**Background**

A service company flies mapping, crop and power-line jobs from farm tracks, and builds its own field equipment. Battery aircraft bring it back to the charger too often. It wants a petrol unmanned helicopter that two people can carry from a van, start by hand and mend on site.

**Goals**

- Main rotor 1,990 mm across, to suit the company's landing pads, blade cases and pilot training.
- Empty mass 11.5 kg and take-off mass 22 kg, which leaves 10.5 kg for fuel and load. Up to 9 kg of that is load.
- At least 50 minutes in the air at full mass.
- A load pack of up to 300 x 300 x 200 mm rides underneath. Trim must be the same with it and without.
- The engine is started with the rotor standing still. If it stops in flight, the rotor must turn on freely and the pilot must keep steering.
- If the supply to the controls fails, the engine must stop. One broken switch or switch lead must not cut the controls.

**Constraints**

- With the main blades off, it fits a van bay 2.2 m long, 0.8 m wide and 1.0 m high.
- It stands a landing at 2 g at full mass.
- It works in dry weather from 0 to 40 °C, in crop dust.
- Sixty aircraft a year, at a build cost of no more than 12,000 euros each.
- The maker is a small machine shop that also works sheet, tube and wood. It can't lay up carbon or glass fibre, and sixty aircraft don't pay for injection moulds.
- Field repairs need hand tools only.

The designer's answer:

**What 22 kg asks of a two-metre rotor**

At 22 kg the rotor carries 216 N. Its disc is 3.11 m², so the ideal hover power is 216 × √(216 / (2 × 1.225 × 3.11)) = 1.15 kW. I count on twice that, 2.3 kW, which at 1,350 rpm is 16 N m on the mast, and on 0.2 kW more for the tail.

Two blades of 70 mm chord then work at a mean lift coefficient of 6 × 216 / (1.225 × 2 × 0.07 × 0.995³ × 141²) = 0.39. That is far from stall, so a third blade would only add head parts.

I buy a 52 cc two-stroke twin, 3.8 kW at 10,500 rpm. It gives about 3.46 N m at 9,840 rpm, or 25 N m at the mast.

**Getting from 9,840 to 1,350 rpm**

A lying crank would need a bevel pair at full power. I stand the crank upright, so one spur pair does it: 14 steel teeth on 102 acetal teeth, module 1.25, 7.29 to 1. The tooth force is 3.46 / 0.00875 = 395 N on a face of 24 mm, about 30 MPa at the acetal root. That is high for long life in dust, so wear needs a test, and the root's fatigue at running heat must be worked out before release; if it falls short, the gear needs a wider face. A steel gear of this size would cost mass that I don't have.

A steel centrifugal clutch leaves the rotor still at idle. I estimate that it grips from 4,200 rpm and holds 7 N m at full speed, twice the engine's torque. The main gear drives the mast through a sprag bearing rated at 30 N m. The tail gear is fixed to the mast side of it, so the tail still steers when the engine stops. The M4 cross bolts see 25 / 0.012 = 2.1 kN in each shear plane, or 237 MPa on the thread's stress area.

One milled bridge holds the lower mast bearing and both pinion bearings, so the mesh doesn't depend on the side plates. The pinion's 5.97 mm pilot slides into a bearing in the clutch and centres the engine.

**Plates, legs and a load below them**

The side frames are routed from bought carbon plate, 2 mm thick: the shop can't lay carbon up, but it can cut it. Phenolic laminate would cost less, but it would have to be 3 mm thick and would add 0.2 kg; 2 mm aluminium would weigh more still. The floor, the trays and the tail surfaces are 2 mm laminate. The lower frames stand 104 mm apart for the engine's fan, the upper ones 50 mm apart for the bearing blocks. The gears turn between the two pairs.

The legs are two bent hoops of 12 x 2 mm 6061 tube. In a 2 g landing the rear hoop takes about 157 N a side. With all of it carried to the saddle 170 mm inboard, that is 26.7 N m on 136 mm³, or 196 MPa. That is high, but under the yield of 6061-T6, about 240 MPa.

Two braces join the legs 268 mm above the ground, and the load hangs on them 24 mm behind the mast, near the aircraft's own centre of mass. Nylon tees join the tubes. They are printed from powder, since no mould pays at 480 a year, and a bent skid or brace is changed with a screwdriver.

**Holding and turning the blades**

The cost aim and the shop's wood router settle the blades: two hollowed maple halves, glued round a brass nose weight. Bought carbon blades would be lighter and dearer. At roughly 0.32 kg with its centre at 0.53 m, each blade pulls 0.32 × 0.53 × 141² = 3.4 kN. Bonded and screwed root plates take this to an 8 mm shoulder screw, at 34 MPa in double shear. The 7075 grip passes it through a thrust bearing to an M6 screw in the spindle, at 169 MPa. The grip's own pull comes on top, and the screw's preload and fatigue are still to be worked out.

Three servos work the swashplate. I keep a mechanical flybar with paddles, because it takes cyclic load off them and lets me use standard 3.2 N m hobby servos. At 14 degrees of pitch a blade tries to flatten itself with about 0.6 N m, or 20 N at the pitch arm. A front servo gives 65 N at the swashplate at its rated 1.1 N m. Air loads come on top.

**A tail 1,270 mm away**

Full torque asks for 25 / 1.27 = 20 N of side thrust. I estimate 24 N from a 320 mm tail rotor at 6,650 rpm. That takes a mean lift coefficient of about 0.87, close to stall, so the thrust must be measured; if it is short, the tail blades need more chord. Its tips clear the main blades' by 115 mm.

A belt would be cheaper, but needs retensioning in the field. I use hardened mitre gears in closed, greased cases and a 7.94 mm aluminium torque tube. Unsupported, the tube would whirl near 1,000 rpm. Three bearings cut its spans to about 277 mm and raise that to some 15,600 rpm, less what their rubber mounts give away, which a run-up must show.

The boom is 25 x 1 mm tube. With no help from the struts, 24 N bends it to 62 MPa at the rear clamp.

A 4 mm tube under the boom carries the tail command. I estimate that both blades together put up to 22 N into it. The controller's end points keep the servo off its stops, but not out of a jam, and a servo that stalls at its end point pushes 188 / cos 20° = 200 N. On two guides the longest span would be 535 mm and buckle at 28 N. So the rod runs in seven guides: no span is over 150 mm, and that buckles at 28 × (535 / 150)² = 356 N.

**Heat, fuel and a dead supply**

A printed fan on the crank blows through a cowl onto both cylinders, since there is no headwind in the hover. The canopy is vacuum-formed ABS, 1 mm thick, which needs only a cheap former. Each cylinder has its own exhaust pipe, welded from aluminium tube and turned cones. A silicone mount hangs the pair from the boom, so engine shake and heat growth load the headers less.

A vented 1.5 litre tank feeds a sealed 0.45 litre one, and the carburettor draws on the second. The main tank and the 7.4 V, 16 Ah battery sit ahead of the engine to balance the tail. Even so I estimate the centre of mass 14 mm behind the mast when fuelled and 33 mm when dry.

The power board feeds each servo through its own fuse. Its main switch conducts unless the switch circuit is closed, so a broken lead leaves the controls on. A relay shorts the magneto when the supply or the run signal fails. Rods carry every command to the rotors, so no cable crosses a turning joint.

**Putting it together and taking it apart**

The landing gear and floor come first, then the left lower frame, engine, main tank and trays, closed by the right lower frame. The upper chassis is built aside with gears and mast, and lowered until the pilot slides into the clutch. Boom, tail, rotor head, exhausts, canopy and blades follow. Four screws free the canopy. The upper chassis lifts off again without pulling a press fit.

**Check against the brief**

- Rotor 1,990 mm: met, at 2 × 995 mm.
- Empty mass 11.5 kg: missed. I estimate 12.5 kg. At 22 kg that leaves 9.5 kg for fuel and load, not 10.5, so with full tanks the load is 8.1 kg, not 9. Laminate side frames and a 1.5 mm canopy with screens to match would add about 0.4 kg more. Before release a weight list must find the 1.0 kg that is still too much, or the buyer must choose between less load and a higher take-off mass.
- Fifty minutes: to be tested. About 1.4 kg of fuel at 0.55 kg/kWh gives roughly an hour at 2.5 kW.
- Load pack: missed as yet. It has room, with about 330 mm between the tees and 255 mm under the braces, but the model has no straps to hang it. A pack 300 mm wide passes between the braces, which are 340 mm apart, so the straps must also keep it from swaying; their run and their buckles are still to be designed. Equal trim: missed by a little. Straight under the mast, the load would move the centre of mass forward by about 5 mm with full tanks and 13 mm with empty ones. It hangs 24 mm behind the mast, about midway between 14 and 33, where it moves it by 10 × 8.1 / 22 = 3.7 mm at most. Both centres are estimates, so this point must be checked by weighing; the buyer must say before release whether what is left is equal enough.
- Hand start, free rotor and steering: provided by recoil starter, clutch, sprag and tail gear; autorotation to be tested.
- Supply failure and broken switch: covered by the circuit if the switch or lead breaks open; to be tested. One that shorts would cut the controls, so the board needs a second switch in series, on its own lead.
- Van bay: met at 1.99 x 0.72 x 0.93 m, with the flybar across the aircraft and at full tilt.
- Landing at 2 g: the hoops hold a straight drop by calculation, at 196 of 240 MPa; the side load of a drifting touchdown must still be added to that sum. The printed tees are to be tested.
- Dust and heat: to be tested. The spur gears run open and need cleaning, and the aluminium pipes' temperature must be measured. The carburettor draws through an open trumpet: an air filter isn't in the model yet and must be added.
- Hand tools: met for landing gear, blades and links, with screwdriver, hex keys and spanners; pressed bearings and the bonded torque tube go back to the shop. The van carries them ready fitted in spare units, such as a whole boom or rotor head.
- Cost: not costed. Maple blades, standard servos, formed covers and printed nylon serve it; carbon plate works against it. A priced parts list must show before release whether an aircraft stays within 12,000 euros.

design.py (build123d, millimetres) builds the pieces and their assembly, and ends with product, the parts list, where each made piece names the folder of its shop programs. Its other words: bodies: what moves as one, the first standing still; joins: how the copies of a body hold; joints: a tree, each at 0 in the pose drawn; loops: pins that close a linkage; couples: gears, screws, belts and cables; cables: drawn only; order: each copy with the way it comes from, and how far; show: about six seconds of the product at work; yearly: how many are made in a year; spec: the ratings, loads, sizes and flows of such a product; drives: what moves each axis; tools: tool points with their payload; balances: it walks, flies, swims or balances. Part 1 of 6:

FILE: design.py
"""Petrol unmanned utility helicopter, 1,990 mm rotor. x forward, y to the left, z up; the origin is on the floor under the mast."""

import functools
import math
from collections import namedtuple

from build123d import *


X, Y, Z = Vector(1, 0, 0), Vector(0, 1, 0), Vector(0, 0, 1)
SIDES = (-1, 1)  # right, then left
ON_BASE = (Align.CENTER, Align.CENTER, Align.MIN)

# ---- Standard parts
PITCH_OF = {2: 0.4, 2.5: 0.45, 3: 0.5, 4: 0.7, 5: 0.8, 6: 1, 8: 1.25, 10: 1.5}  # ISO 261 coarse
CLEAR = {3: 3.4, 4: 4.5, 5: 5.5}  # ISO 273 medium
CAP_HEAD = {3: (5.5, 2.5), 4: (7, 3), 5: (8.5, 4), 6: (10, 5)}  # ISO 4762: head, key
BUTTON_HEAD = {3: (5.7, 1.65, 2), 4: (7.6, 2.2, 2.5)}  # ISO 7380: head, height, key
SUNK_HEAD = 6.7  # ISO 10642 M3
LOCK_NUT = {3: (5.5, 2.4, 4), 4: (7, 3.2, 5), 6: (10, 5.2, 7)}  # ISO 10511: flats, hexagon, height
WASHER, LARGE_WASHER = {3: (3.2, 7, 0.5), 6: (6.4, 12, 1.6)}, {3: (3.2, 9, 0.8), 5: (5.3, 15, 1.2)}  # ISO 7089, ISO 7093
CIRCLIP_GROOVE, CIRCLIP_SLOT, CIRCLIP_EDGE, CIRCLIP_T, CIRCLIP_B, CIRCLIP_LUG = 23.9, 1.3, 1.7, 1.2, 3, 4.4  # DIN 471, 25 x 1.2
BEARINGS = {684: (4, 9, 4), 685: (5, 11, 5), 686: (6, 13, 5), 688: (8, 16, 5), 6000: (10, 26, 8), 6800: (10, 19, 5), 6901: (12, 24, 6), 6805: (25, 37, 7)}  # ISO 15: bore, outside, width
LEAD_IN, TAP_DEPTH, PRESS, PIN_PRESS = 0.3, 9, 0.01, 0.02  # the interference of a bearing ring, and of a pin
FLAT_L, FLAT_DEPTH, GASKET_T, CLIP_STAND = 4, 0.5, 0.8, 4.5  # the flat under a set screw; a squeezed gasket; cable clips
BALL_D, BALL_STAND, BALL_STUD = 5, 5, 4  # link balls on M3 studs
EYE_D, EYE_W, EYE_L, EYE_GRIP, ROD_WIRE, ROD_THREAD, ROD_THREAD_L = 8, 3, 14, 7, 2.3, 2.5, 10
DOWEL_D, DOWEL_L = 3, 8  # ISO 2338
LEVER_T, LEVER_PLAY, PIVOT_D, BUSH_FLANGE = 6, 0.1, 5, 1  # bellcranks and knuckles turn on the same steel sleeve
BUSH_L = LEVER_T + 2 * LEVER_PLAY
LEVER_BUSH, WASHOUT_BUSH = (PIVOT_D, 7, 5), (12, 14, 12)  # ISO 3547, lined with PTFE: bore, outside, length
PIVOT_BEARING, PIVOT_FLANGE, PIVOT_SHIM, SEESAW_SPACER = (3, 7, 3), (8.1, 0.8), (3.05, 4.3, 0.5), 4  # F683 in the seesaw's, mixers' and washout arms' pivots
PIVOT_SEAT = PIVOT_BEARING[2] - PIVOT_FLANGE[1]
ARM_T, ARM_STAND, ARM_BOSS_R = 2 * PIVOT_SEAT, PIVOT_SHIM[2] + PIVOT_FLANGE[1], 5.2  # an arm between the flanges of two bearings
SERVO_L, SERVO_W, SERVO_UP, SERVO_DOWN, SERVO_AXIS = 40.4, 20, 10, 26.7, 10.1  # standard servo, 40 x 20
SERVO_EARS, SERVO_EAR_T, SERVO_HOLES, SERVO_HOLE_SPAN, SERVO_HORN = 54.5, 2.5, 49.5, 10, 16.6
SERVO_MID, SERVO_BALL = SERVO_AXIS - SERVO_L / 2, SERVO_HORN + BALL_STAND
WHEEL_D, WHEEL_R, ARM_R = 35, 14, 17
# The main blades' bolts, ISO 7379
SHOULDER_SCREW_D = 8  # shoulder diameter, h8
SHOULDER_SCREW_L = 30  # shoulder length, +0.25 / 0
SHOULDER_SCREW_M = 6  # thread, major diameter
SHOULDER_SCREW_PITCH = 1  # thread pitch
SHOULDER_SCREW_B = 11  # thread length below the shoulder, neck included
SHOULDER_SCREW_NECK = 4.58  # neck diameter between thread and shoulder
SHOULDER_SCREW_NECKW = 2.6  # neck length, without thread
SHOULDER_SCREW_RELIEF = 2  # grinding relief under the head, where the shoulder doesn't guide
SHOULDER_SCREW_HEAD = 13  # head diameter
SHOULDER_SCREW_K = 5.5  # head height
SHOULDER_SCREW_HEX = 4  # hexagon socket, across flats
SHOULDER_SCREW_SOCKET = 3.3  # socket depth

# ---- Landing gear
LEG_D, LEG_WALL, HOOP_WALL, LEG_LEAN, HOOP_R = 12, 1.5, 2, 10, 90
HOOP_X, HOOP_Z, TRACK, SKID_Z, BRACE_Z = (-104, 213), 397, 444, 9, 268
SKID_TAIL, SKID_BEND_X, SKID_R, SKID_RISE, SKID_TIP = -186, 252, 70, 30, 38
TEE_D, TEE_RUN, TEE_BRANCH, TEE_SEAT, TEE_SCREW, TEE_PILOT = 18, 28, 28, 8, 18, 2.3
SADDLE_Y, SADDLE_W, SADDLE_EAR, SADDLE_SCREW = 47, 10, 3.5, 13.5
PAYLOAD_X = -24  # midway between the centres of mass with full and with empty tanks

# ---- Chassis
PLATE_T, TRAY_T, BACKING_T, LOWER_Y, UPPER_Y = 2, 2, 3, 52, 25  # inner faces
RAIL_Z, RAIL_W, RAIL_H, RAIL_T, RAIL_ENDS, RAIL_SCREW_Z = 403, 20, 15, 2, (-128, 232), 411
FRAME_Z, RAIL_Y = RAIL_Z + RAIL_T, LOWER_Y + PLATE_T + RAIL_T
RAIL_POST_X, MOUNT_SCREW_X = (-61, -13), (64, 135)
RAIL_SCREW_X = (HOOP_X[0], *RAIL_POST_X, *MOUNT_SCREW_X, HOOP_X[1])
MEMBER_W, MEMBER_H, POST_D, BAR = 36, 12, 8, 8
FLOOR_ENDS, FLOOR_SCREW_X, FLOOR_SCREW_Y = (-84, 18), (-76, 8), 45
LOWER_NOSE = [(-128, 405), (228, 405), (262, 436), (396, 436), (434, 454), (434, 490), (356, 556), (215, 577)]
LOWER_BACK = [(-52, 577), (-41, 612), (-105, 632), (-122, 626), (-125, 603), (-188, 550), (-197, 538), (-197, 432)]
SCROLL_NOTCH = [(122, 577), (122, 544), (-16, 544), (-16, 577)]  # in the left frame
NOSE_WINDOW = [(316, 474), (412, 478), (348, 532), (322, 528)]
LOWER_WINDOWS = {-1: [([(37, 553), (143, 553), (183, 478), (160, 425), (32, 425), (18, 450), (10, 508)], 8), ([(-50, 541), (-12, 541), (-30, 497), (-50, 499)], 3.5),
                      ([(-48, 454), (-36, 454), (-5, 433), (-5, 422), (-48, 422)], 3.5), ([(188, 423), (214, 468), (217, 423)], 3.5)],
                 1: [([(-34, 521), (62, 521), (62, 419), (-34, 419)], 8), ([(-160, 535), (-62, 535), (-62, 440), (-160, 440)], 12)]}  # on the left, for the headers and the plug spanner
EAR_WINDOW = [(-102, 587), (-102, 597), (-68, 597), (-68, 587)]
BAND_POSTS = [(-91, 556), (-54, 570)]
FRAME_STRAP, STRAP_BOLTS, STRAP_SHROUD_SCREWS = [(-60, 557), (132, 557), (132, 577), (-60, 577)], [(46, 569), (126, 567)], [(-21, 565), (16, 565)]  # it doubles the right frame over the engine's window
UPPER_EDGE = [(-157, 562), (-68, 562), (-68, 628), (137, 628), (137, 558), (208, 558), (208, 600), (178, 672), (110, 680), (55, 716), (-30, 716)]
UPPER_BACK = {-1: [(-72, 692), (-104, 653), (-157, 653)], 1: [(-60, 708), (-103, 706), (-103, 653), (-157, 653)]}
UPPER_WINDOWS = [[(-18, 660), (20, 660), (8, 682), (-8, 682)], [(153, 580), (194, 580), (177, 622), (153, 622)]]
TIE_AT = [(-138, 570), (-78, 570), (150, 567), (198, 567)]  # upper frames to lower frames
STRUT_FOOT = (-186, 488)
BATTERY_BARS, RADIO_BARS = [(362, 460), (426, 460)], [(252, 548), (346, 548)]
BATTERY_TRAY_ENDS, RADIO_TRAY_ENDS, BATTERY_TRAY_W, TRAY_W, TRAY_SCREW_Y = (354, 461), (240, 372), 84, 100, 36

# ---- Engine, fan and clutch
MAIN_MODULE, MAIN_TEETH, PINION_TEETH, BACKLASH = 1.25, 102, 14, 0.12  # 7.29 to 1: 9,840 rpm give 1,350
TAIL_MODULE, TAIL_TEETH, TAIL_PINION_TEETH = 1, 128, 26  # the tail rotor turns 4.92 times as fast as the mast, 6,650 rpm
ENGINE_X, TAIL_PINION_X = MAIN_MODULE * (MAIN_TEETH + PINION_TEETH) / 2, -TAIL_MODULE * (TAIL_TEETH + TAIL_PINION_TEETH) / 2
MOUNT_Z, MOUNT_T, MOUNT_ENDS, MOUNT_W, ENGINE_BOLTS, STARTER_BOLTS = FRAME_Z, 11, (25, 147), 74, 28, 41
ENGINE_Z, ENGINE_TOP, CYLINDER_Z, PORT_X, PORT_Y, PORT_BOLTS, PORT_TURN = MOUNT_Z + MOUNT_T, 546, (438, 496), 20, 32, 17, 60
CARB_X, CARB_Z, CARB_FACE, CARB_L, CARB_BOLTS, INTAKE_T = 63, 480, -48, 32, 17, 6
THROTTLE_AT, THROTTLE_R, THROTTLE_FACE, THROTTLE_SERVO = (122, 495), 17, -66, (240, 495)
FAN_HUB_Z, FAN_Z, FAN_HUB_D, FAN_FLANGE_D, FAN_D, FAN_H, FAN_T, FAN_BLADES, FAN_BOLTS = 547, 551, 30, 44, 94, 20, 2.5, 18, 18.5
SCROLL_R, SCROLL_STEP, SHROUD_WALL, SHROUD_H, SHROUD_BOLTS, INLET_D = 51.5, 8.5, 2, 26, 27, 78  # the scroll's radius grows by one step in each quarter turn
DUCT_ENDS, DUCT_SIDES, DUCT_TAPER_Y, DUCT_Z = (-37, 37), (-LOWER_Y, 34), 42, 522
LID_SCREWS = [(44, -35), (37, 62), (-112, -42), (-112, 32)]  # from the crank
COWL_Z, COWL_KNEE, COWL_BAFFLE, COWL_LEFT_END, COWL_SCREWS, PLUG_HOLE_D = 418, 446, (473, 464), 0, (18, 532), 24  # the baffle falls from right to left between the two cylinders
CLUTCH_Z, CLUTCH_D, CLUTCH_T, CLUTCH_BOLTS, CLUTCH_BOLT_TURN, CLUTCH_SPIGOT, CLUTCH_SLOT = 569, 50, 7, 11, 27, 2, 4
CLUTCH_GAP, SHOE_R, SHOE_ANGLE, LEAF_R, LEAF_ANGLE = 0.2, 15.5, 125, 20.5, 18
BELL_D, BELL_TOP, BELL_FLOOR, LINER_H, MAGNET_R, PICKUP_D, PICKUP_L, PICKUP_GAP, PICKUP_GRIP = 56, 589, 10, 9, 21, 8, 90, 1.5, 16
PINION_THREAD, PINION_NECK, PINION_RELIEF, PINION_SHANK, PILOT_L = 8, 6.2, 2, 12.5, 7.5  # the pilot runs in a bearing in the clutch, and centres the engine in the bell
PILOT_PLAY = 0.03  # the pilot is ground under size and slides into that bearing, greased and without retaining compound

# ---- Gears and mast
MAIN_GEAR_Z, MAIN_GEAR_W, MAIN_WEB, MAIN_BOLTS = 590, 24, 8, 27
TAIL_GEAR_Z, TAIL_GEAR_W, TAIL_WEB, TAIL_BOLTS = 618, 7, 4, 15.5
SPRAG, SPRAG_Z, SPRAG_FITS = (17, 40, 12), 596, (17.02, 39.96)  # CSK17; n6 on the sleeve, and P7 in the hub, which is of aluminium
MAST_D, MAST_ENDS, SLEEVE_BOLT_Z, HUB_BOLT_Z = 12, (578, 809), 583.5, 801
MAST_SLIDE_D, MAST_SLIDE_Z = 11.97, 722  # from here up the mast is ground under size, so that swashplate and washout slide
BLOCK_T, BLOCK_L, BLOCK_SCREWS, BLOCK_DOWELS, LOW_BLOCK_Z, TOP_BLOCK_Z = 10, 38, 13, 5, 628, 699
TOWER_H, TOWER_L, TOWER_LIP, TOWER_SCREWS = 42, 32, 2, 11  # the part of the bridge that holds the pinion
MITRE_MODULE, MITRE_TEETH, MITRE_BACK, MITRE_FRONT, MITRE_SCREW, SHIM_T = 0.8, 20, 16, 6.2, 13, 1
MITRE_PHASE, TUBE_TURN = 3.5, 2  # so turned, both pairs of mitre gears are in mesh
MITRE_ROOM, MITRE_WAY, COVER_SPIGOT = 19, 18.5, 1.5  # each pair runs in a closed room, a third filled with lithium grease NLGI 1 EP
MITRE_CASE_Z, MITRE_CASE_ENDS, MITRE_CASE_W, MITRE_CASE_WING, MITRE_CASE_FLOOR = 626.5, (-23, 14), 30, 10, 6  # x from the tail pinion
MITRE_CASE_SCREWS, MITRE_CASE_DOWELS, TAIL_BLOCK_T, TAIL_BLOCK_SCREWS = (637.5, 648), (630.5, 655), 8, 13

# ---- Swashplate and its drive
SWASH_Z, SWASH_UPPER_R, SWASH_LOWER_R, SWASH_DROP, SWASH_ANGLES = 750, 25, 42, 10.5, (-60, 60, 180)
GUIDE_X, GUIDE_Z, GUIDE_TOP, GUIDE_SCREW_Z, SWASH_LUG = 52, 698, 772, (702.5, 710), 7
SWASH_TOP, SWASH_SEAT, SWASH_BORE, SWASH_RETAINER_R = -6, -7.5, 20.5, 21.5  # the top of the lower ring and of its bearing, from the ball's centre
FRONT_SERVO, REAR_SERVO, CRANK_AT, CRANK_AFT, CRANK_DOWN = (133, 653), (-59, 690), (45, 690), 24, 20

# ---- Rotor head
HUB_Z, HUB_D, HUB_HALF, HUB_FOOT, HUB_SIDE, HUB_BORE = 853, 26, 40, 792, 11, 13.5
DAMPER, DAMPER_PROUD = (10, 16, 9), 1  # the spindle rocks 2.5 degrees in them before it meets the hub
BUTTON_D, BUTTON_TOP = 54, 880
GRIP_X, GRIP_L, GRIP_W, GRIP_H, GRIP_LAND, GRIP_FORK, BLADE_BOLT_X = 46, 76, 30, 31, 22, 42, 108
ROOT_T, ROOT_PLAY = 18, 0.4
MAIN_THRUST, THRUST_SHIM = (10, 18, 5.5), 0.5  # F10-18M
SPINDLE_HALF = GRIP_X + 2 * BEARINGS[6800][2] + GRIP_LAND + MAIN_THRUST[2] + THRUST_SHIM
PITCH_ARM_T, PITCH_ARM_H, PITCH_ARM_SCREWS = 5, 9, (54.5, 75)
MIXER_LONG, MIXER_SHORT = 18, 12.5
MIXER_FACE = GRIP_W / 2 + PITCH_ARM_T
MIXER_BALL_Y = MIXER_FACE + ARM_STAND + ARM_T + BALL_STAND
FLYBAR_Z, FLYBAR_D, FLYBAR_HALF, SEESAW_HALF, SEESAW_W, SEESAW_H = 820, 4, 270, 37, 15, 12
CONTROL_R, CONTROL_H, COLLAR_D, COLLAR_L = 25, 8, 11, 8
PADDLE_ROOT, PADDLE_L, PADDLE_CHORD, PADDLE_NOSE, PADDLE_T = 250, 110, 57, 21, 9
WASHOUT_Z, WASHOUT_SIDE, WASHOUT_H, WASHOUT_LONG, WASHOUT_PINS = 778, 12.5, WASHOUT_BUSH[2], 40, 9.5
ROTOR_R, COLLECTIVE, TEETER = 995, 4, 4
BLADE_L, BLADE_EDGE, ROOT_PLATE_T = ROTOR_R - BLADE_BOLT_X, 1.2, 3
ROOT_SCREW_X, ROOT_SCREW_Y = (17, 32), 5  # four screws through the wood back up the glue of the root plates
WEIGHT, WEIGHT_AT = (600, 4, 3), (500, -15)  # a brass bar in the nose brings the blade's centre of mass to a third of its chord
CELL_L, CELL_X, BLADE_CELLS = 690, 455, [(9, 16, 2.5), (25, 10, 1.4)]  # hollows in each half: middle across the chord, width, depth
BLADE_ROWS = [(-14, -9, 12, 30), (-4, -15, 20, 30), (16, -16, 20, 26), (44, -21, 22, 22), (82, -21, 49, 10), (815, -21, 49, 9), (860, -17, 44, 7.5), (BLADE_L, -8, 40, 5.5)]  # from the bolt: span, nose, trailing edge, thickness

# ---- Tail
BOOM_Z, BOOM_D, BOOM_WALL, TAIL_X, TAIL_Y = 642, 25, 1, -1270, -60
PLUG_L, PLUG_FLANGE, PLUG_KEY = 34, 2, 18.5
PLUG_X = (TAIL_PINION_X - MITRE_BACK - SHIM_T, TAIL_X + MITRE_BACK + SHIM_T)
BOOM_L = PLUG_X[0] - PLUG_X[1] - 2 * PLUG_FLANGE
TUBE_D, TUBE_WALL, TUBE_L, STUB_D, STUB_GRIP, SUPPORT_X = 7.94, 0.9, PLUG_X[0] - PLUG_X[1] - 2 * PLUG_L, 6, 20, (-400, -675, -950)  # 5/16 inch tube
STUB_L = MITRE_BACK - MITRE_FRONT + SHIM_T + PLUG_L + STUB_GRIP
CLAMP_T, SLIT, BOOM_CLAMP_X, BOOM_CLAMP_SCREWS, BOOM_CLAMP_H, BOOM_PINCH = 10, 2, (PLUG_X[0] - PLUG_KEY, -148), (-14, -4), 19, 17.5
STRUT_CLAMP_X, STRUT_PINCH, STRUT_LUG, STRUT_D, STRUT_WALL, STRUT_END_L, STRUT_TAB, FIN_SEAT, FIN_SCREWS = -896, 20.5, 7, 10, 1, 34, 4, 17, 13
STRUT_RUN = Vector(STRUT_FOOT[0] - STRUT_CLAMP_X, LOWER_Y + PLATE_T - STRUT_LUG, STRUT_FOOT[1] - BOOM_Z + STRUT_PINCH)
STRUT_SPLAY = math.degrees(math.asin(STRUT_RUN.Y / STRUT_RUN.length))
ROD_GUIDE_X, GUIDE_PINCH, GUIDE_JAW = (-279, -425, -571, -688, -804, -954, -1104), 17.5, 9  # no span of the tail rod is over 150
TAIL_ROD_D, TAIL_ROD_WALL, TAIL_STUD_L = 4, 1, 16
CASE_HALF, CASE_H, CASE_NOSE_R, SOCKET_L, CASE_SCREW_X, CASE_SCREW_Z, CHEEK_T = 17, 33, 12.5, 38, (26, 50), 13, 6  # x from the tail shaft
TAIL_R, TAIL_AZIMUTH, TAIL_PITCH, TAIL_GRIP_R, TAIL_GRIP_D, TAIL_GRIP_L, TAIL_BOLT_R = 160, 14, 5, 7, 17, 40, 40  # 24 N at full pitch; 25 N m on the mast ask for 20
TAIL_ROOT_T, TAIL_ROOT_R, CHEEK_BUSH_D, CHEEK_BUSH_FLANGE, TAIL_BOLT_L, TAIL_BOLT_THREAD = 5, 7, 6, 0.8, 23, 8
TAIL_THRUST, TAIL_LAND, TAIL_LUG_R, TAIL_LUG_T, TAIL_LINK_L, TAIL_LINK_T = (5, 11, 4.5), 2, 13, 4, 20, 3  # F5-11M
TAIL_AXLE_END = TAIL_GRIP_R + 2 * BEARINGS[685][2] + TAIL_LAND + TAIL_THRUST[2] + THRUST_SHIM
TAIL_BLADE_ROWS = [(3, -5, 5, 4), (12, -8, 9, 4), (22, -10, 24, 4.2), (114, -10, 24, 3.6), (TAIL_R - TAIL_BOLT_R, -8, 21, 2.8)]
SLIDER_Y, TAIL_CRANK_X, BRACKET_T, BRACKET_SCREW_Y = -31.5, TAIL_X + 22, 4, -13
SLIDER_L, SLIDER_W, SLIDER_BALL = 20, 7, 12  # the ball pushes so near the shaft that the sleeve locks only above a friction of 0.8; both are oiled
TAIL_CRANK_Z = BOOM_Z - CASE_H / 2 - BRACKET_T - LEVER_PLAY - LEVER_T
TAIL_ROD_Y, TAIL_ROD_Z = SERVO_BALL - UPPER_Y, TAIL_CRANK_Z - BALL_STAND
TAIL_SERVO = (-135, TAIL_ROD_Z - ARM_R)
FIN_EDGE = [(60, 20), (77, -3), (-3, -187), (-41, -191), (-2, -17), (-6, 22), (-36, 66), (-20, 68)]  # from the tail shaft
FIN_WINDOWS = [[(5, -24), (60, -24), (30, -93), (-11, -94)], [(-13, -102), (26, -101), (-8, -180), (-31, -183)], [(2, 25), (37, 25), (-19, 57)]]
WING_EDGE = [(58, 0), (4, 104), (-14, 114), (-40, 104), (-26, 0)]  # the left half, from the clamp
WING_WINDOWS = [[(41, 18), (23, 54), (-27, 54), (-22, 18)], [(19, 61), (-1, 99), (-14, 106), (-33, 99), (-28, 61)]]

# ---- Exhausts and tanks
PIPE_Y, PIPE_RISE, HEADER_D, HEADER_WALL, HEADER_R, HEADER_RUN, HEADER_LAP, FLANGE_T = 88, 7, 20, 1, 30, (125, 237), 24, 4
COUPLER, NECK_D, NECK_SLIT, COUPLER_CLAMP = (HEADER_D, 24, 25), 27, (3, 19), (0.8, 12)  # a graphite sleeve in the pipe's slit neck; the clamp's band
COUPLER_PRESS = 0.04  # on the header and in the neck; the band then closes the slit, and takes up what the tube is under size
INLET_L, FRONT_D, FRONT_L, BEAD_L, BELLY_D, BELLY_L, CONE_L, STINGER_D, STINGER_L, PIPE_WALL, SPIGOT = 90, 42, 236, 8, 48, 290, 43, 12, 39, 1, 4
PIPE_SPAN, BAND_T, BAND_WALL, BAND_PINCH, BAND_EYE, BAND_LUG = (CYLINDER_Z[1] - CYLINDER_Z[0]) * math.cos(math.radians(PIPE_RISE)), 8, 2.5, 31, 35, 5.5
HANGER_X, HANGER_LEG, STAY_D, BOBBIN_D, BOBBIN_H, BOBBIN_PLATE, BOBBIN_STUD, BOBBIN_TAP = -606, (6, 14), 10, 15, 15, 1.5, 10, 4
BAND_RUN = (PORT_X - HANGER_X + BAND_EYE * math.sin(math.radians(PIPE_RISE))) / math.cos(math.radians(PIPE_RISE))
STAY_Z = CYLINDER_Z[1] + BAND_RUN * math.sin(math.radians(PIPE_RISE)) + BAND_EYE * math.cos(math.radians(PIPE_RISE))
SIDE_TANK, SIDE_TANK_AT, SIDE_TANK_SCREWS, TANK_CAP_D, LINK_AT = (84, 58, 100), (-113, 478), (-22, 22), 42, (-98, 510)
MAIN_TANK, MAIN_TANK_AT, MAIN_TANK_SCREWS, TANK_BOSS = (180, 74, 122), (236, 480), [(196, 476), (300, 450), (300, 520)], 2.5  # ahead of the engine, where it trims the tail

# ---- Electrics
BATTERY, BATTERY_X, STRAP_W, STRAP_T, STRAP_X = (150, 46, 46), 433, 16, 1.2, (385, 445)
BOARD, BOARD_AT, BOARD_HOLES, BOARD_STAND = (104, 56, 1.6), (314, -21), (48, 24), 8
CONTROLLER, CONTROLLER_AT, GEL_PAD, RECEIVER, RECEIVER_AT = (56, 30, 15), (288, 27), (12, 10, 6), (22, 34, 12), (361, 28)
SWITCH_AT = [(126, 470), (126, 494)]  # supply, ignition
FRAME_CLIPS, LID_CLIPS = [(0, 652), (38, 652), (150, 635.5)], [(5, -26), (ENGINE_X, -45)]
SERVO_NAMES, PLUG_H = ["right servo", "left servo", "rear servo", "tail servo", "throttle servo"], 8
SOCKETS = {**{name: (15 * k - 29, 19) for k, name in enumerate(SERVO_NAMES)}, "battery": (46, -2), "controller": (-46, 5), "supply switch": (6, -23), "ignition switch": (-38, -23), "magneto": (-29, -23)}

# ---- Canopy. A row: x, keel height, then (half width, height) at keel edge, chine, cheek, waist, shoulder, neck and roof edge, then roof height.
CANOPY_ROWS = [
    (-110, 403, (62, 406), (76, 425), (78, 520), (77, 560), (75, 645), (48, 716), (47, 752), 757),
    (0, 403, (62, 406), (82, 425), (84, 520), (82, 560), (81, 650), (54, 712), (53, 757), 762),
    (90, 403, (62, 406), (90, 422), (92, 520), (86, 555), (80, 645), (54, 706), (46, 762), 766),
    (135, 403, (62, 406), (94, 420), (97, 520), (87, 550), (80, 635), (54, 700), (34, 760), 764),
    (178, 403, (62, 406), (96, 418), (100, 516), (88, 545), (80, 625), (58, 688), (30, 728), 731),
    (235, 403, (60, 406), (96, 416), (103, 505), (88, 535), (82, 605), (60, 675), (28, 711), 714),
    (305, 403, (46, 406), (86, 420), (97, 478), (88, 520), (80, 582), (58, 656), (26, 692), 695),
    (380, 404, (34, 406), (70, 428), (82, 458), (80, 505), (70, 558), (50, 626), (22, 658), 661),
    (440, 405, (24, 407), (52, 438), (64, 460), (66, 496), (58, 538), (40, 592), (18, 619), 621),
    (462, 430, (20, 432), (45, 446), (57, 464), (59, 493), (51, 530), (35, 578), (16, 601), 603),
    (515, 456, (13, 457), (27, 463), (35, 473), (37, 490), (32, 514), (22, 538), (10, 550), 551),
    (552, 474, (6, 475), (12, 478), (16, 483), (17, 490), (15, 499), (11, 507), (5, 512), 513),
    (562, 485, (1, 486), (3, 487), (4, 489), (5, 491), (4, 493), (3, 495), (1, 496), 497),
]
CANOPY_WALL, CANOPY_PLINTH, SEAM = 1, 6, 0.16  # the plinth runs past the centre seam and is trimmed off; the seam holds the glue
CANOPY_R, WINDOW_R = 10.5, 5  # R10.5 where the long cutter trims
CANOPY_EDGE = [(-68, 738), (-61, 703), (-95, 628), (102, 566), (229, 523), (233, 424), (244, 395), (580, 395), (580, 785), (72, 785), (66, 750)]
SIDE_WINDOW = [(101, 688), (160, 686), (233, 582), (126, 601)]
SCREEN_EDGE = [(240, 740), (208, 699), (201, 679), (239, 631), (276, 581), (308, 564), (336, 543), (360, 516), (481, 524), (520, 570), (520, 740)]
SCREEN_LAP, SCREEN_BOND = 6, 0.1  # the tinted screen is bonded behind its opening
CANOPY_POSTS, CANOPY_HOLE, CANOPY_POST_L, GROMMET_L = [(-25, 692), (311, 541)], 8, (28, 24), 10


# ================ Drawing aids
Drilled = namedtuple("Drilled", "kind d at along depth through")


def tapped(d, at, along, depth=TAP_DEPTH, through=False):
    return Drilled("tap", d, Vector(at), Vector(along), depth, through)


def plain(d, at, along, depth, through=True):
    return Drilled("drill", d, Vector(at), Vector(along), depth, through)


def reamed(d, at, along, depth, through=True):
    return Drilled("ream", d, Vector(at), Vector(along), depth, through)


def countersunk(at, along, depth):
    return Drilled("sunk", 3.2, Vector(at), Vector(along), depth, True)


def bored(d, at, along, depth):
    """A bore with a lead-in and a flat floor."""
    return Drilled("seat", d, Vector(at), Vector(along), depth, False)


def seat(bearing, at, along):
    """An N7 seat with a flat shoulder for that bearing's outer ring."""
    return bored(BEARINGS[bearing][1] - PRESS, at, along, BEARINGS[bearing][2])


def side_taps(places, half, depth=TAP_DEPTH):
    """M3 holes in both side faces of a part that lies between two plates."""
    return [tapped(3, (x, s * half, z), -s * Y, depth) for s in SIDES for x, z in places]


def dowel_holes(places):
    """For the dowels that stand out of a block's left face into the left upper frame."""
    return [reamed(DOWEL_D - PIN_PRESS, (x, UPPER_Y, z), -Y, DOWEL_L - PLATE_T + 0.5, False) for x, z in places]


def place(at, z=Z, x=None):
    return Plane(Vector(at), x_dir=x, z_dir=Vector(z)).location


def half_section(*corners, edge=LEAD_IN, sharp=0):
    """The section of a turned part from (diameter, z) corners, with its square outside corners broken, but for those on the diameter that stays sharp."""
    points = [Vector(d / 2, 0, z) for d, z in corners]
    ring = list(zip(points[-1:] + points, points, points[1:] + points[:1]))
    sense, outline = sum(p.cross(q).Y for _, p, q in ring), []
    for before, p, after in ring:
        a, b = (p - before).normalized(), (after - p).normalized()
        broken = edge and 2 * p.X not in (0, sharp) and abs(a.dot(b)) < 0.01 and a.cross(b).Y * sense > 0 and min((p - before).length, (after - p).length) > 2.9 * edge
        outline += [p - a * edge, p + b * edge] if broken else [p]
    return Face(Wire.make_polygon(outline))


def ring_section(bore, outside, length, edge=LEAD_IN):
    return half_section((bore, 0), (outside, 0), (outside, length), (bore, length), edge=edge)


def drill(holes):
    """Cuts a list of holes into the part in hand. Blind ones end in the drill's point."""
    cutters = []
    for kind, d, at, along, depth, through in holes:
        core = d - PITCH_OF[d] if kind == "tap" else d
        deep = depth + (3 * PITCH_OF[d] if kind == "tap" else 1 if kind == "ream" else 0)
        sink = {"seat": LEAD_IN, "sunk": (SUNK_HEAD - d) / 2}.get(kind)
        mouth = [(0, -0.5), (d + 2 * sink, -0.5), (d + 2 * sink, 0), (d, sink)] if sink else [(0, -0.05), (d, -0.05)]
        end = [(0, depth)] if through or kind == "seat" else [(core, depth)] * (core < d) + [(core, deep), (0, deep + 0.18 * core)]
        cutters.append(place(at, along) * Solid.revolve(half_section(*mouth, *[(d, depth)] * (end[0][0] != d), *end, edge=0), 360, Axis.Z))
    add(cutters, mode=Mode.SUBTRACT)


def flats(heights):
    """Cuts the flats for set screws into the +y side of the 6 mm shaft in hand."""
    add([Pos(-STUB_D, STUB_D / 2 - FLAT_DEPTH, z - FLAT_L / 2) * Solid.make_box(2 * STUB_D, 2, FLAT_L) for z in heights], mode=Mode.SUBTRACT)


def rounded(corners, radius):
    with BuildSketch(mode=Mode.PRIVATE) as outline:
        Polygon(*corners, align=None)
        fillet(outline.vertices(), radius)
    return outline.sketch


def lever(a, b, radius_a, radius_b):
    """Two round ends and their common tangents."""
    a, b = Vector(*a), Vector(*b)
    along, turn = (b - a).normalized(), math.degrees(math.acos((radius_a - radius_b) / (b - a).length))
    left, right = along.rotate(Axis.Z, turn), along.rotate(Axis.Z, -turn)
    return Face(Wire([Edge.make_line(a + right * radius_a, b + right * radius_b), Edge.make_three_point_arc(b + right * radius_b, b + along * radius_b, b + left * radius_b),
                      Edge.make_line(b + left * radius_b, a + left * radius_a), Edge.make_three_point_arc(a + left * radius_a, a - along * radius_a, a + right * radius_a)]))


def inside_corners(outline):
    """The re-entrant corners of a sketch, where a cutter leaves its radius."""
    face = outline.sketch_local.face()
    around = lambda v: sum(face.is_inside(Vector(v) + (X * 0.05).rotate(Axis.Z, 7 + 15 * k)) for k in range(24))
    return [v for v in outline.vertices() if around(v) > 13]


def half_tooth(teeth, module, radius):
    """Half the angle of a 20 degree involute tooth at that radius."""
    pitch, involute = module * teeth / 2, lambda a: math.tan(a) - a
    base = pitch * math.cos(math.radians(20))
    return math.degrees((math.pi * module - 2 * BACKLASH) / (4 * pitch) + involute(math.radians(20)) - involute(math.acos(min(base / radius, 1))))


def gear_outline(teeth, module):
    pitch = module * teeth / 2
    root, tip = pitch - 1.25 * module, pitch + module
    foot = max(root, pitch * math.cos(math.radians(20)))
    edges = []
    for k in range(teeth):
        at = lambda r, side, k=k: (X * r).rotate(Axis.Z, 360 * k / teeth + side * half_tooth(teeth, module, r))
        for side in SIDES:
            edges.append(Edge.make_three_point_arc(at(foot, side), at(pitch, side), at(tip, side)))
            if foot > root:
                edges.append(Edge.make_line(at(root, side), at(foot, side)))
        edges += [Edge.make_line(at(tip, -1), at(tip, 1)), Edge.make_line(at(root, 1), at(root, -1, k + 1))]
    return Face(Wire(edges))


def on_aerofoil(u, span, nose, trail, thick, edge):
    """A symmetric NACA four-digit section across X, with a trailing edge of that thickness. u runs from -1, round the nose at 0, to 1."""
    c = u * u
    half = 5 * thick * (0.2969 * c ** 0.5 - 0.126 * c - 0.3516 * c ** 2 + 0.2843 * c ** 3 - 0.1036 * c ** 4) + c * edge / 2
    return Vector(span, nose + (trail - nose) * c, math.copysign(half, u))


def aerofoil(*row):
    points = [on_aerofoil(k / 8, *row) for k in range(-8, 9)]
    return Face(Wire([Edge.make_spline(points, parameters=list(range(17))), Edge.make_line(points[-1], points[0])]))


# ================ Standard parts
def key_socket(z, key, depth):
    return Pos(0, 0, z - depth) * Solid.extrude(Face(Wire.make_polygon([(X * (key / math.sqrt(3))).rotate(Axis.Z, 60 * k) for k in range(6)])), Z * depth)


@functools.cache
def make_cap_screw(d, length):
    head, key = CAP_HEAD[d]
    with BuildPart() as screw:
        revolve(half_section((0, -length), (0.76 * d, -length), (d, 0.12 * d - length), (d, 0), (head, 0), (head, 0.9 * d), (head - 0.17 * d, d), (0, d), edge=0), Axis.Z)
        add(key_socket(d, key, 0.55 * d), mode=Mode.SUBTRACT)
    return screw.part


@functools.cache
def make_button_screw(d, length):
    head, height, key = BUTTON_HEAD[d]
    with BuildPart() as screw:
        revolve(half_section((0, -length), (0.76 * d, -length), (d, 0.12 * d - length), (d, 0), (head, 0), (head, 0.15 * height), (0.85 * head, 0.55 * height), (0.5 * head, height), (0, height), edge=0), Axis.Z)
        add(key_socket(height, key, 0.65 * height), mode=Mode.SUBTRACT)
    return screw.part


@functools.cache
def make_sunk_screw(length):
    with BuildPart() as screw:
        revolve(half_section((0, -length), (2.4, -length), (3, 0.3 - length), (3, (3 - SUNK_HEAD) / 2), (SUNK_HEAD, 0), (0, 0), edge=0), Axis.Z)
        add(key_socket(0, 2, 1.3), mode=Mode.SUBTRACT)
    return screw.part


def make_shoulder_screw_screw():
    down = (Align.CENTER, Align.CENTER, Align.MAX)
    with BuildPart() as screw:
        with Locations((0, 0, SHOULDER_SCREW_L + SHOULDER_SCREW_K)):
            Cylinder(SHOULDER_SCREW_HEAD / 2, SHOULDER_SCREW_K, align=down)
        chamfer(screw.edges().group_by(Axis.Z)[-1], 0.04 * SHOULDER_SCREW_HEAD)
        with BuildSketch(Plane.XY.offset(SHOULDER_SCREW_L + SHOULDER_SCREW_K)):
            RegularPolygon(SHOULDER_SCREW_HEX / 2, 6, major_radius=False)
        extrude(amount=-SHOULDER_SCREW_SOCKET, mode=Mode.SUBTRACT)
        with Locations((0, 0, SHOULDER_SCREW_L)):
            Cylinder(0.47 * SHOULDER_SCREW_D, SHOULDER_SCREW_RELIEF, align=down)
        with Locations((0, 0, SHOULDER_SCREW_L - SHOULDER_SCREW_RELIEF)):
            Cylinder(SHOULDER_SCREW_D / 2, SHOULDER_SCREW_L - SHOULDER_SCREW_RELIEF, align=down)  # the ground shoulder
        chamfer(screw.edges().group_by(Axis.Z)[0], 0.03 * SHOULDER_SCREW_D)
        Cylinder(SHOULDER_SCREW_NECK / 2, SHOULDER_SCREW_NECKW, align=down)
        with Locations((0, 0, -SHOULDER_SCREW_NECKW)):
            Cylinder(SHOULDER_SCREW_M / 2, SHOULDER_SCREW_B - SHOULDER_SCREW_NECKW, align=down)  # the thread, at its major diameter
        chamfer(screw.edges().group_by(Axis.Z)[0], 0.6 * SHOULDER_SCREW_PITCH)
    return screw.part


@functools.cache
def make_tapping_screw(length):
    with BuildPart() as screw:
        revolve(half_section((0, -length), (0.6, -length), (2.9, 2.3 - length), (2.9, 0), (5.5, 0), (5.5, 1.4), (3.6, 2.4), (0, 2.4), edge=0), Axis.Z)
        with Locations((0, 0, 2.4)), PolarLocations(0, 2, angular_range=180):
            Box(2.8, 0.7, 2.6, mode=Mode.SUBTRACT)
    return screw.part


@functools.cache
def make_set_screw(d, length):
    with BuildPart() as screw:
        revolve(half_section((0, -length), (0.76 * d, -length), (d, 0.12 * d - length), (d, 0), (0, 0), edge=0), Axis.Z)
        add(key_socket(0, d / 2, 0.39 * d), mode=Mode.SUBTRACT)
    return screw.part


@functools.cache
def make_lock_nut(d):
    flats, hexagon, height = LOCK_NUT[d]
    with BuildPart() as nut:
        add(key_socket(hexagon, flats, hexagon))
        revolve(half_section((0, hexagon), (0.94 * flats, hexagon), (0.8 * flats, height), (0, height), edge=0), Axis.Z)
        Cylinder(d / 2, height, align=ON_BASE, mode=Mode.SUBTRACT)
    return nut.part


def make_thin_nut():
    with BuildPart() as nut:  # ISO 4035 M8
        add(key_socket(4, 13, 4))
        Cylinder(PICKUP_D / 2, 4, align=ON_BASE, mode=Mode.SUBTRACT)
    return nut.part


def make_circlip():
    inner = CIRCLIP_GROOVE / 2
    with BuildPart() as ring:
        with BuildSketch():
            with Locations((0, 0.2 * CIRCLIP_B)):
                Circle(inner + 0.8 * CIRCLIP_B)
            Rectangle(12.2, 2 * inner, align=(Align.CENTER, Align.MAX))
            Circle(inner + CIRCLIP_LUG, mode=Mode.INTERSECT)
            Circle(inner, mode=Mode.SUBTRACT)
            Rectangle(4.2, 2 * inner, align=(Align.CENTER, Align.MAX), mode=Mode.SUBTRACT)
            with Locations((-4.1, -13.7), (4.1, -13.7)):
                Circle(1, mode=Mode.SUBTRACT)  # for the pliers
        extrude(amount=CIRCLIP_T)
    return ring.part


@functools.cache
def make_ring(bore, outside, length):
    """Washers, shims, pins, magnets, dampers and sleeves that are bought."""
    with BuildPart() as ring:
        revolve(ring_section(bore, outside, length, edge=0 if bore else 0.2), Axis.Z)
    return ring.part


def make_inner_ring(bearing):
    bore, outside, width = BEARINGS[bearing]
    return make_ring(bore, bore + 0.32 * (outside - bore), width)


@functools.cache
def make_outer_ring(bearing):
    bore, outside, width = BEARINGS[bearing]
    inside = bore + 0.32 * (outside - bore) + 0.3
    with BuildPart() as ring:
        revolve(half_section((inside, 0), (outside - 0.6, 0), (outside, 0.3), (outside, width - 0.3), (outside - 0.6, width), (inside, width), edge=0), Axis.Z)
    return ring.part


def make_pivot_inner_ring():
    return make_ring(PIVOT_BEARING[0], PIVOT_SHIM[1], PIVOT_BEARING[2])


@functools.cache
def make_pivot_outer_ring():
    (_, outside, width), inside = PIVOT_BEARING, PIVOT_SHIM[1] + 0.3
    with BuildPart() as ring:
        revolve(half_section((inside, 0), (outside - 0.3, 0), (outside, 0.15), (outside, PIVOT_SEAT), (PIVOT_FLANGE[0], PIVOT_SEAT), (PIVOT_FLANGE[0], width), (inside, width), edge=0), Axis.Z)
    return ring.part


def make_wrapped_bush(size):
    return make_ring(size[0] + 0.02, size[1] + 0.02, size[2])  # its bore as it is once pressed in


def make_thrust_cage(size):
    """The housing washer of a thrust bearing, which has the larger bore, with its caged balls."""
    return make_ring(size[0] + 0.3, size[1], size[2] - 1.5)


def make_thrust_race(size):
    return make_ring(size[0], size[1] - 0.3, 1.5)


@functools.cache
def make_link_ball():
    with BuildPart() as ball:
        Sphere(BALL_D / 2)
        revolve(half_section((0, 0), (2.4, 0), (2.4, 1 - BALL_STAND), (3, 1 - BALL_STAND), (3, -BALL_STAND - BALL_STUD), (0, -BALL_STAND - BALL_STUD), edge=0), Axis.Z)
        add(key_socket(1 - BALL_STAND, 4.5, 1))
        add(key_socket(BALL_D / 2, 1.5, 1.8), mode=Mode.SUBTRACT)
    return ball.part


@functools.cache
def make_link_eye():
    with BuildPart() as eye:
        Cylinder(EYE_D / 2, EYE_W)
        with Locations(place(X * EYE_L, -X)):
            Cone(2.4, 1.45, EYE_L - 3, align=ON_BASE)
            Cylinder(ROD_THREAD / 2, EYE_GRIP + 1.5, align=ON_BASE, mode=Mode.SUBTRACT)
        Sphere(BALL_D / 2 + 0.02, mode=Mode.SUBTRACT)
    return eye.part


@functools.cache
def make_link_pin():
    with BuildPart() as pin:  # shoulder screw; z = 0 is its shoulder
        revolve(half_section((0, -3.5), (2, -3.5), (2, 0), (3, 0), (3, TAIL_LINK_T + 0.2), (5, TAIL_LINK_T + 0.2), (5, TAIL_LINK_T + 2), (0, TAIL_LINK_T + 2), edge=0), Axis.Z)
        add(key_socket(TAIL_LINK_T + 2, 1.5, 1.2), mode=Mode.SUBTRACT)
    return pin.part


SERVO_SCREWS = [(SERVO_MID + a * SERVO_HOLES / 2, b * SERVO_HOLE_SPAN / 2) for a in SIDES for b in SIDES]


@functools.cache
def make_servo():
    with BuildPart() as case:  # the ears lie on z = 0, the output on the z axis
        with BuildSketch(Plane.XY.offset(-SERVO_DOWN)):
            with Locations((SERVO_MID, 0)):
                RectangleRounded(SERVO_L, SERVO_W, 1.5)
        extrude(amount=SERVO_DOWN + SERVO_UP)
        with BuildSketch():
            with Locations((SERVO_MID, 0)):
                RectangleRounded(SERVO_EARS, SERVO_W, 1.6)
            with Locations(*SERVO_SCREWS):
                Circle(1.6, mode=Mode.SUBTRACT)  # brass eyelets
        extrude(amount=SERVO_EAR_T)
        with Locations((0, 0, SERVO_UP)):
            Cylinder(6.5, 1.6, align=ON_BASE)
            with Locations((-8, 0, 0)):
                Cylinder(5, 1.6, align=ON_BASE)
        revolve(half_section((0, 1.9), (9, 1.9), (9, 4.1), (6, 4.1), (6, SERVO_UP + 2), (0, SERVO_UP + 2), edge=0), Axis.Z, mode=Mode.SUBTRACT)
    return case.part


def servo_output():
    return half_section((0, 2), (8.8, 2), (8.8, 4), (5.9, 4), (5.9, SERVO_UP + 2), (9, SERVO_UP + 2), (9, SERVO_HORN), (5.4, SERVO_HORN), (5.4, SERVO_HORN + 1.4), (0, SERVO_HORN + 1.4), edge=0)


@functools.cache
def make_servo_wheel():
    with BuildPart() as wheel:
        revolve(servo_output(), Axis.Z)
        with BuildSketch(Plane.XY.offset(SERVO_HORN)):
            Circle(WHEEL_D / 2)
            with Locations((WHEEL_R, 0)):
                Circle(1.5, mode=Mode.SUBTRACT)
        extrude(amount=-BALL_STUD)
        add(key_socket(SERVO_HORN + 1.4, 2.5, 1.2), mode=Mode.SUBTRACT)
    return wheel.part


@functools.cache
def make_servo_arm():
    with BuildPart() as arm:
        revolve(servo_output(), Axis.Z)
        with BuildSketch(Plane.XY.offset(SERVO_HORN)):
            add(lever((0, 0), (ARM_R, 0), 5.5, 3.2))
            with Locations((ARM_R, 0)):
                Circle(1.5, mode=Mode.SUBTRACT)
        extrude(amount=-BALL_STUD)
    return arm.part


@functools.cache
def make_mitre_gear():
    """The cone's apex is the origin, and its set screw lies on +y."""
    pitch = MITRE_MODULE * MITRE_TEETH / 2
    virtual, up = MITRE_TEETH * math.sqrt(2), (X - Z).normalized()
    back = MITRE_MODULE * virtual / 2
    flank = [(r, math.radians(180 / virtual - half_tooth(virtual, MITRE_MODULE, r))) for r in (back + k * MITRE_MODULE for k in (-1.25, -0.6, 0, 0.55, 1.15))]
    gap = [(X + Z) * pitch + up * (r * math.cos(a) - back) + Y * (s * r * math.sin(a)) for s in SIDES for r, a in flank[::s]]
    cutter = Solid.make_loft([Wire.make_polygon([p * f for p in gap]) for f in (0.55, 1.1)], ruled=True)
    with BuildPart() as gear:
        revolve(half_section((STUB_D, MITRE_FRONT), (9.4, MITRE_FRONT), (11.7, 5.05), (17.1, 7.45), (12, 10), (12, MITRE_BACK), (STUB_D, MITRE_BACK), edge=0), Axis.Z)
        add([cutter.rotate(Axis.Z, MITRE_PHASE + 360 * k / MITRE_TEETH) for k in range(MITRE_TEETH)], mode=Mode.SUBTRACT)
        drill([tapped(3, (0, 6, MITRE_SCREW), -Y, 5, True)])
    return gear.part


@functools.cache
def make_swash_ball():
    with BuildPart() as ball:  # spherical plain bearing, ISO 12240-1 size 12
        Sphere(9)
        Box(20, 20, 10, mode=Mode.INTERSECT)
        Cylinder(MAST_D / 2, 10, mode=Mode.SUBTRACT)
    return ball.part


@functools.cache
def make_swash_race():
    with BuildPart() as race:
        Cylinder(11, 7)
        Sphere(9.02, mode=Mode.SUBTRACT)
    return race.part


@functools.cache
def make_skid_cap():
    with BuildPart() as cap:
        revolve(half_section((0, -9), (LEG_D - 2 * LEG_WALL - 0.6, -9), (LEG_D - 2 * LEG_WALL + 0.4, -7), (LEG_D - 2 * LEG_WALL + 0.4, 0), (LEG_D + 1, 0), (LEG_D + 1, 5), (0, 5), edge=0), Axis.Z)
        fillet(cap.edges().sort_by(Axis.Z)[-1], 3)
    return cap.part


@functools.cache
def make_grommet():
    with BuildPart() as grommet:
        revolve(half_section((3.2, 0), (12, 0), (12, 2), (CANOPY_HOLE, 2), (CANOPY_HOLE, GROMMET_L - 2), (12, GROMMET_L - 2), (12, GROMMET_L), (3.2, GROMMET_L), edge=0.5), Axis.Z)
    return grommet.part


@functools.cache
def make_tube_support():
    with BuildPart() as sleeve:
        revolve(half_section((14, -2), (BOOM_D - 2 * BOOM_WALL + 0.8, -2), (BOOM_D - 2 * BOOM_WALL + 0.8, 7), (14, 7), (14, 5), (16, 5), (16, 0), (14, 0), edge=0.5), Axis.Z)
    return sleeve.part


def make_bobbin_stud():
    with BuildPart() as plate:  # the three parts of a rubber mount stand on z = 0
        revolve(half_section((0, -BOBBIN_STUD), (3, -BOBBIN_STUD), (4, 0.5 - BOBBIN_STUD), (4, 0), (BOBBIN_D - 0.6, 0), (BOBBIN_D - 0.6, BOBBIN_PLATE), (0, BOBBIN_PLATE), edge=0), Axis.Z)
    return plate.part


def make_bobbin_nut():
    top, floor = BOBBIN_H - BOBBIN_PLATE, BOBBIN_H - BOBBIN_TAP
    with BuildPart() as plate:
        revolve(half_section((0, floor - 1), (6.2, floor - 1), (6.2, top), (BOBBIN_D - 0.6, top), (BOBBIN_D - 0.6, BOBBIN_H), (4, BOBBIN_H), (4, floor), (0, floor), edge=0), Axis.Z)
    return plate.part


def make_bobbin():
    top, floor = BOBBIN_H - BOBBIN_PLATE, BOBBIN_H - BOBBIN_TAP - 1
    with BuildPart() as rubber:
        revolve(half_section((0, BOBBIN_PLATE), (BOBBIN_D, BOBBIN_PLATE), (BOBBIN_D, top), (6.2, top), (6.2, floor), (0, floor), edge=0), Axis.Z)
    return rubber.part


@functools.cache
def make_band_clamp():
    band, width = COUPLER_CLAMP
    with BuildPart() as clamp:  # its screw lies along x
        revolve(ring_section(NECK_D, NECK_D + 2 * band, width, edge=0), Axis.Z)
        with Locations((0, NECK_D / 2 + 4, width / 2)):
            Box(14, 7.6, 8)
        add(place((7, NECK_D / 2 + 4.2, width / 2), X) * key_socket(4, 7, 4))
    return clamp.part


# ================ Bought units. The engine's origin is on its crank, on the face that it stands on.
ENGINE_H, PORT_AT = ENGINE_TOP - ENGINE_Z, [(PORT_X - ENGINE_X, z - ENGINE_Z) for z in CYLINDER_Z]
CARB_AT, PORT_FACE = Vector(CARB_X - ENGINE_X, CARB_FACE + GASKET_T, CARB_Z - ENGINE_Z), PORT_Y - GASKET_T
SHROUD_SCREWS = [(X * SHROUD_BOLTS).rotate(Axis.Z, 120 * k) for k in range(3)]
CRANKCASE_HOLES = [*(tapped(5, (a * ENGINE_BOLTS, b * ENGINE_BOLTS, 0), Z, 10) for a in SIDES for b in SIDES), *(tapped(4, CARB_AT + X * (s * CARB_BOLTS), Y, 9) for s in SIDES)]

PORT_WAY = X.rotate(Axis.Y, PORT_TURN)
CYLINDER_HOLES = [tapped(4, Vector(x, PORT_FACE, z) + PORT_WAY * (s * PORT_BOLTS), -Y) for x, z in PORT_AT for s in SIDES]
MAGNETO_HOLES = [tapped(3, p + Z * ENGINE_H, -Z) for p in SHROUD_SCREWS]
CRANKCASE_H, CYLINDER_FOOT, COIL_Z = 112, 29, 115


def crank_section(play):
    webs = [p for _, z in PORT_AT for p in ((15 + play, z - 8 - play), (36 + play, z - 8 - play), (36 + play, z + 8 + play), (15 + play, z + 8 + play))]
    return half_section((0, -22), (15 + play, -22), *webs, (15 + play, FAN_HUB_Z - ENGINE_Z), (0, FAN_HUB_Z - ENGINE_Z), edge=0)


def make_crankcase():
    with BuildPart() as case:
        with BuildSketch():
            RectangleRounded(2 * ENGINE_BOLTS + 14, 2 * ENGINE_BOLTS + 14, 7)
        extrude(amount=14)
        revolve(half_section((0, 0), (58, 0), (58, 46), (62, 48), (62, 54), (58, 56), (58, 98), (46, 106), (46, CRANKCASE_H), (0, CRANKCASE_H), edge=0), Axis.Z)
        with Locations(*[(-CYLINDER_FOOT / 2, 0, z) for _, z in PORT_AT]):
            Box(CYLINDER_FOOT, 50, 40)
        with Locations((24, -19, 14), (24, 19, 14)):  # the bosses of the through bolts
            Cylinder(6, 80, align=ON_BASE)
        with Locations(*[place((12, -20, z), -Y) for z in (30, 90)]):
            Cylinder(6, 14, align=ON_BASE)
            Cylinder(2.5, 17, align=ON_BASE)
        with BuildSketch(Plane(CARB_AT, X, Y)):  # reed block
            SlotOverall(2 * CARB_BOLTS + 12, 30)
        extrude(amount=22)
        with Locations((-CYLINDER_FOOT - 20, 0, 14 + CRANKCASE_H / 2)):
            Box(40, 2 * PORT_Y + 2, CRANKCASE_H + 28, mode=Mode.SUBTRACT)
        drill([*CRANKCASE_HOLES, plain(16, CARB_AT, Y, 20, False)])
        revolve(crank_section(0.1), Axis.Z, mode=Mode.SUBTRACT)
    return case.part


def make_cylinders():
    with BuildPart() as block:
        for x, z in PORT_AT:
            with Locations(place((-CYLINDER_FOOT, 0, z), -X)):
                Cylinder(17, 74, align=ON_BASE)
                Cylinder(7, 100, align=ON_BASE)  # plug cap
            for k in range(9):
                with BuildSketch(Plane.YZ.offset(-CYLINDER_FOOT - 8 - 8 * k)):
                    with Locations((0, z)):
                        RectangleRounded(58, 38, 8)
                extrude(amount=2)
            with BuildSketch(Plane((x, PORT_FACE, z), PORT_WAY, -Y)):
                SlotOverall(2 * PORT_BOLTS + 11, 26)
            extrude(amount=18)
        with Locations((-CYLINDER_FOOT - 3, 0, (PORT_AT[0][1] + PORT_AT[1][1]) / 2)):
            Box(6, 40, 60)
        drill([*CYLINDER_HOLES, *(plain(18, (x, PORT_FACE, z), -Y, 14, False) for x, z in PORT_AT)])
    return block.part


@functools.cache
def make_gasket(bore, bolts):
    with BuildPart() as gasket:
        with BuildSketch():
            SlotOverall(2 * bolts + 11, bore + 8)
            Circle(bore / 2, mode=Mode.SUBTRACT)
            with GridLocations(2 * bolts, 0, 2, 1):
                Circle(CLEAR[4] / 2, mode=Mode.SUBTRACT)
        extrude(amount=GASKET_T)
    return gasket.part


def make_magneto():
    with BuildPart() as cover:
        revolve(half_section((15.1, CRANKCASE_H), (60, CRANKCASE_H), (66, CRANKCASE_H + 4), (66, ENGINE_H), (15.1, ENGINE_H), edge=0), Axis.Z)
        with Locations((40, 0, COIL_Z)):  # coil
            Box(24, 34, 24)
        drill(MAGNETO_HOLES)
    return cover.part


def make_crankshaft():
    with BuildPart() as crank:
        revolve(crank_section(0), Axis.Z)
        with Locations((0, 0, FAN_HUB_Z - ENGINE_Z)):
            Cylinder(5, 11, align=ON_BASE)  # M10 nose
    return crank.part


def make_starter():
    with BuildPart() as starter:  # hangs under z = 0
        revolve(half_section((24, 0), (66, 0), (66, -48), (69, -48), (69, -52), (0, -52), (0, -16), (24, -16), edge=1), Axis.Z)
        with BuildSketch():
            SlotCenterToCenter(2 * STARTER_BOLTS, 14)
            Circle(20, mode=Mode.SUBTRACT)
            with GridLocations(2 * STARTER_BOLTS, 0, 2, 1):
                Circle(CLEAR[4] / 2, mode=Mode.SUBTRACT)
        extrude(amount=-4)
        with Locations(place((-20, -16, -40), (-1, 0, -0.12), Y)):  # rope guide and handle
            Cylinder(7, 22, align=ON_BASE)
            Cylinder(4.5, 44, align=ON_BASE)
            with Locations((0, 0, 50)):
                Box(30, 12, 20)
        fillet(starter.edges().filter_by(lambda e: e.center().X < -55 and abs(e.length - 30) < 0.1), 5)
    return starter.part


SPINDLE_AT = Vector(THROTTLE_AT[0] - CARB_X, THROTTLE_FACE - CARB_FACE, THROTTLE_AT[1] - CARB_Z)


def throttle_spindle(play):
    return place(SPINDLE_AT, Y) * Solid.revolve(half_section((0, 0), (5 + play, 0), (5 + play, 8 - play), (8 + play, 8 - play), (8 + play, 10 + play), (0, 10 + play), edge=0), 360, Axis.Z)
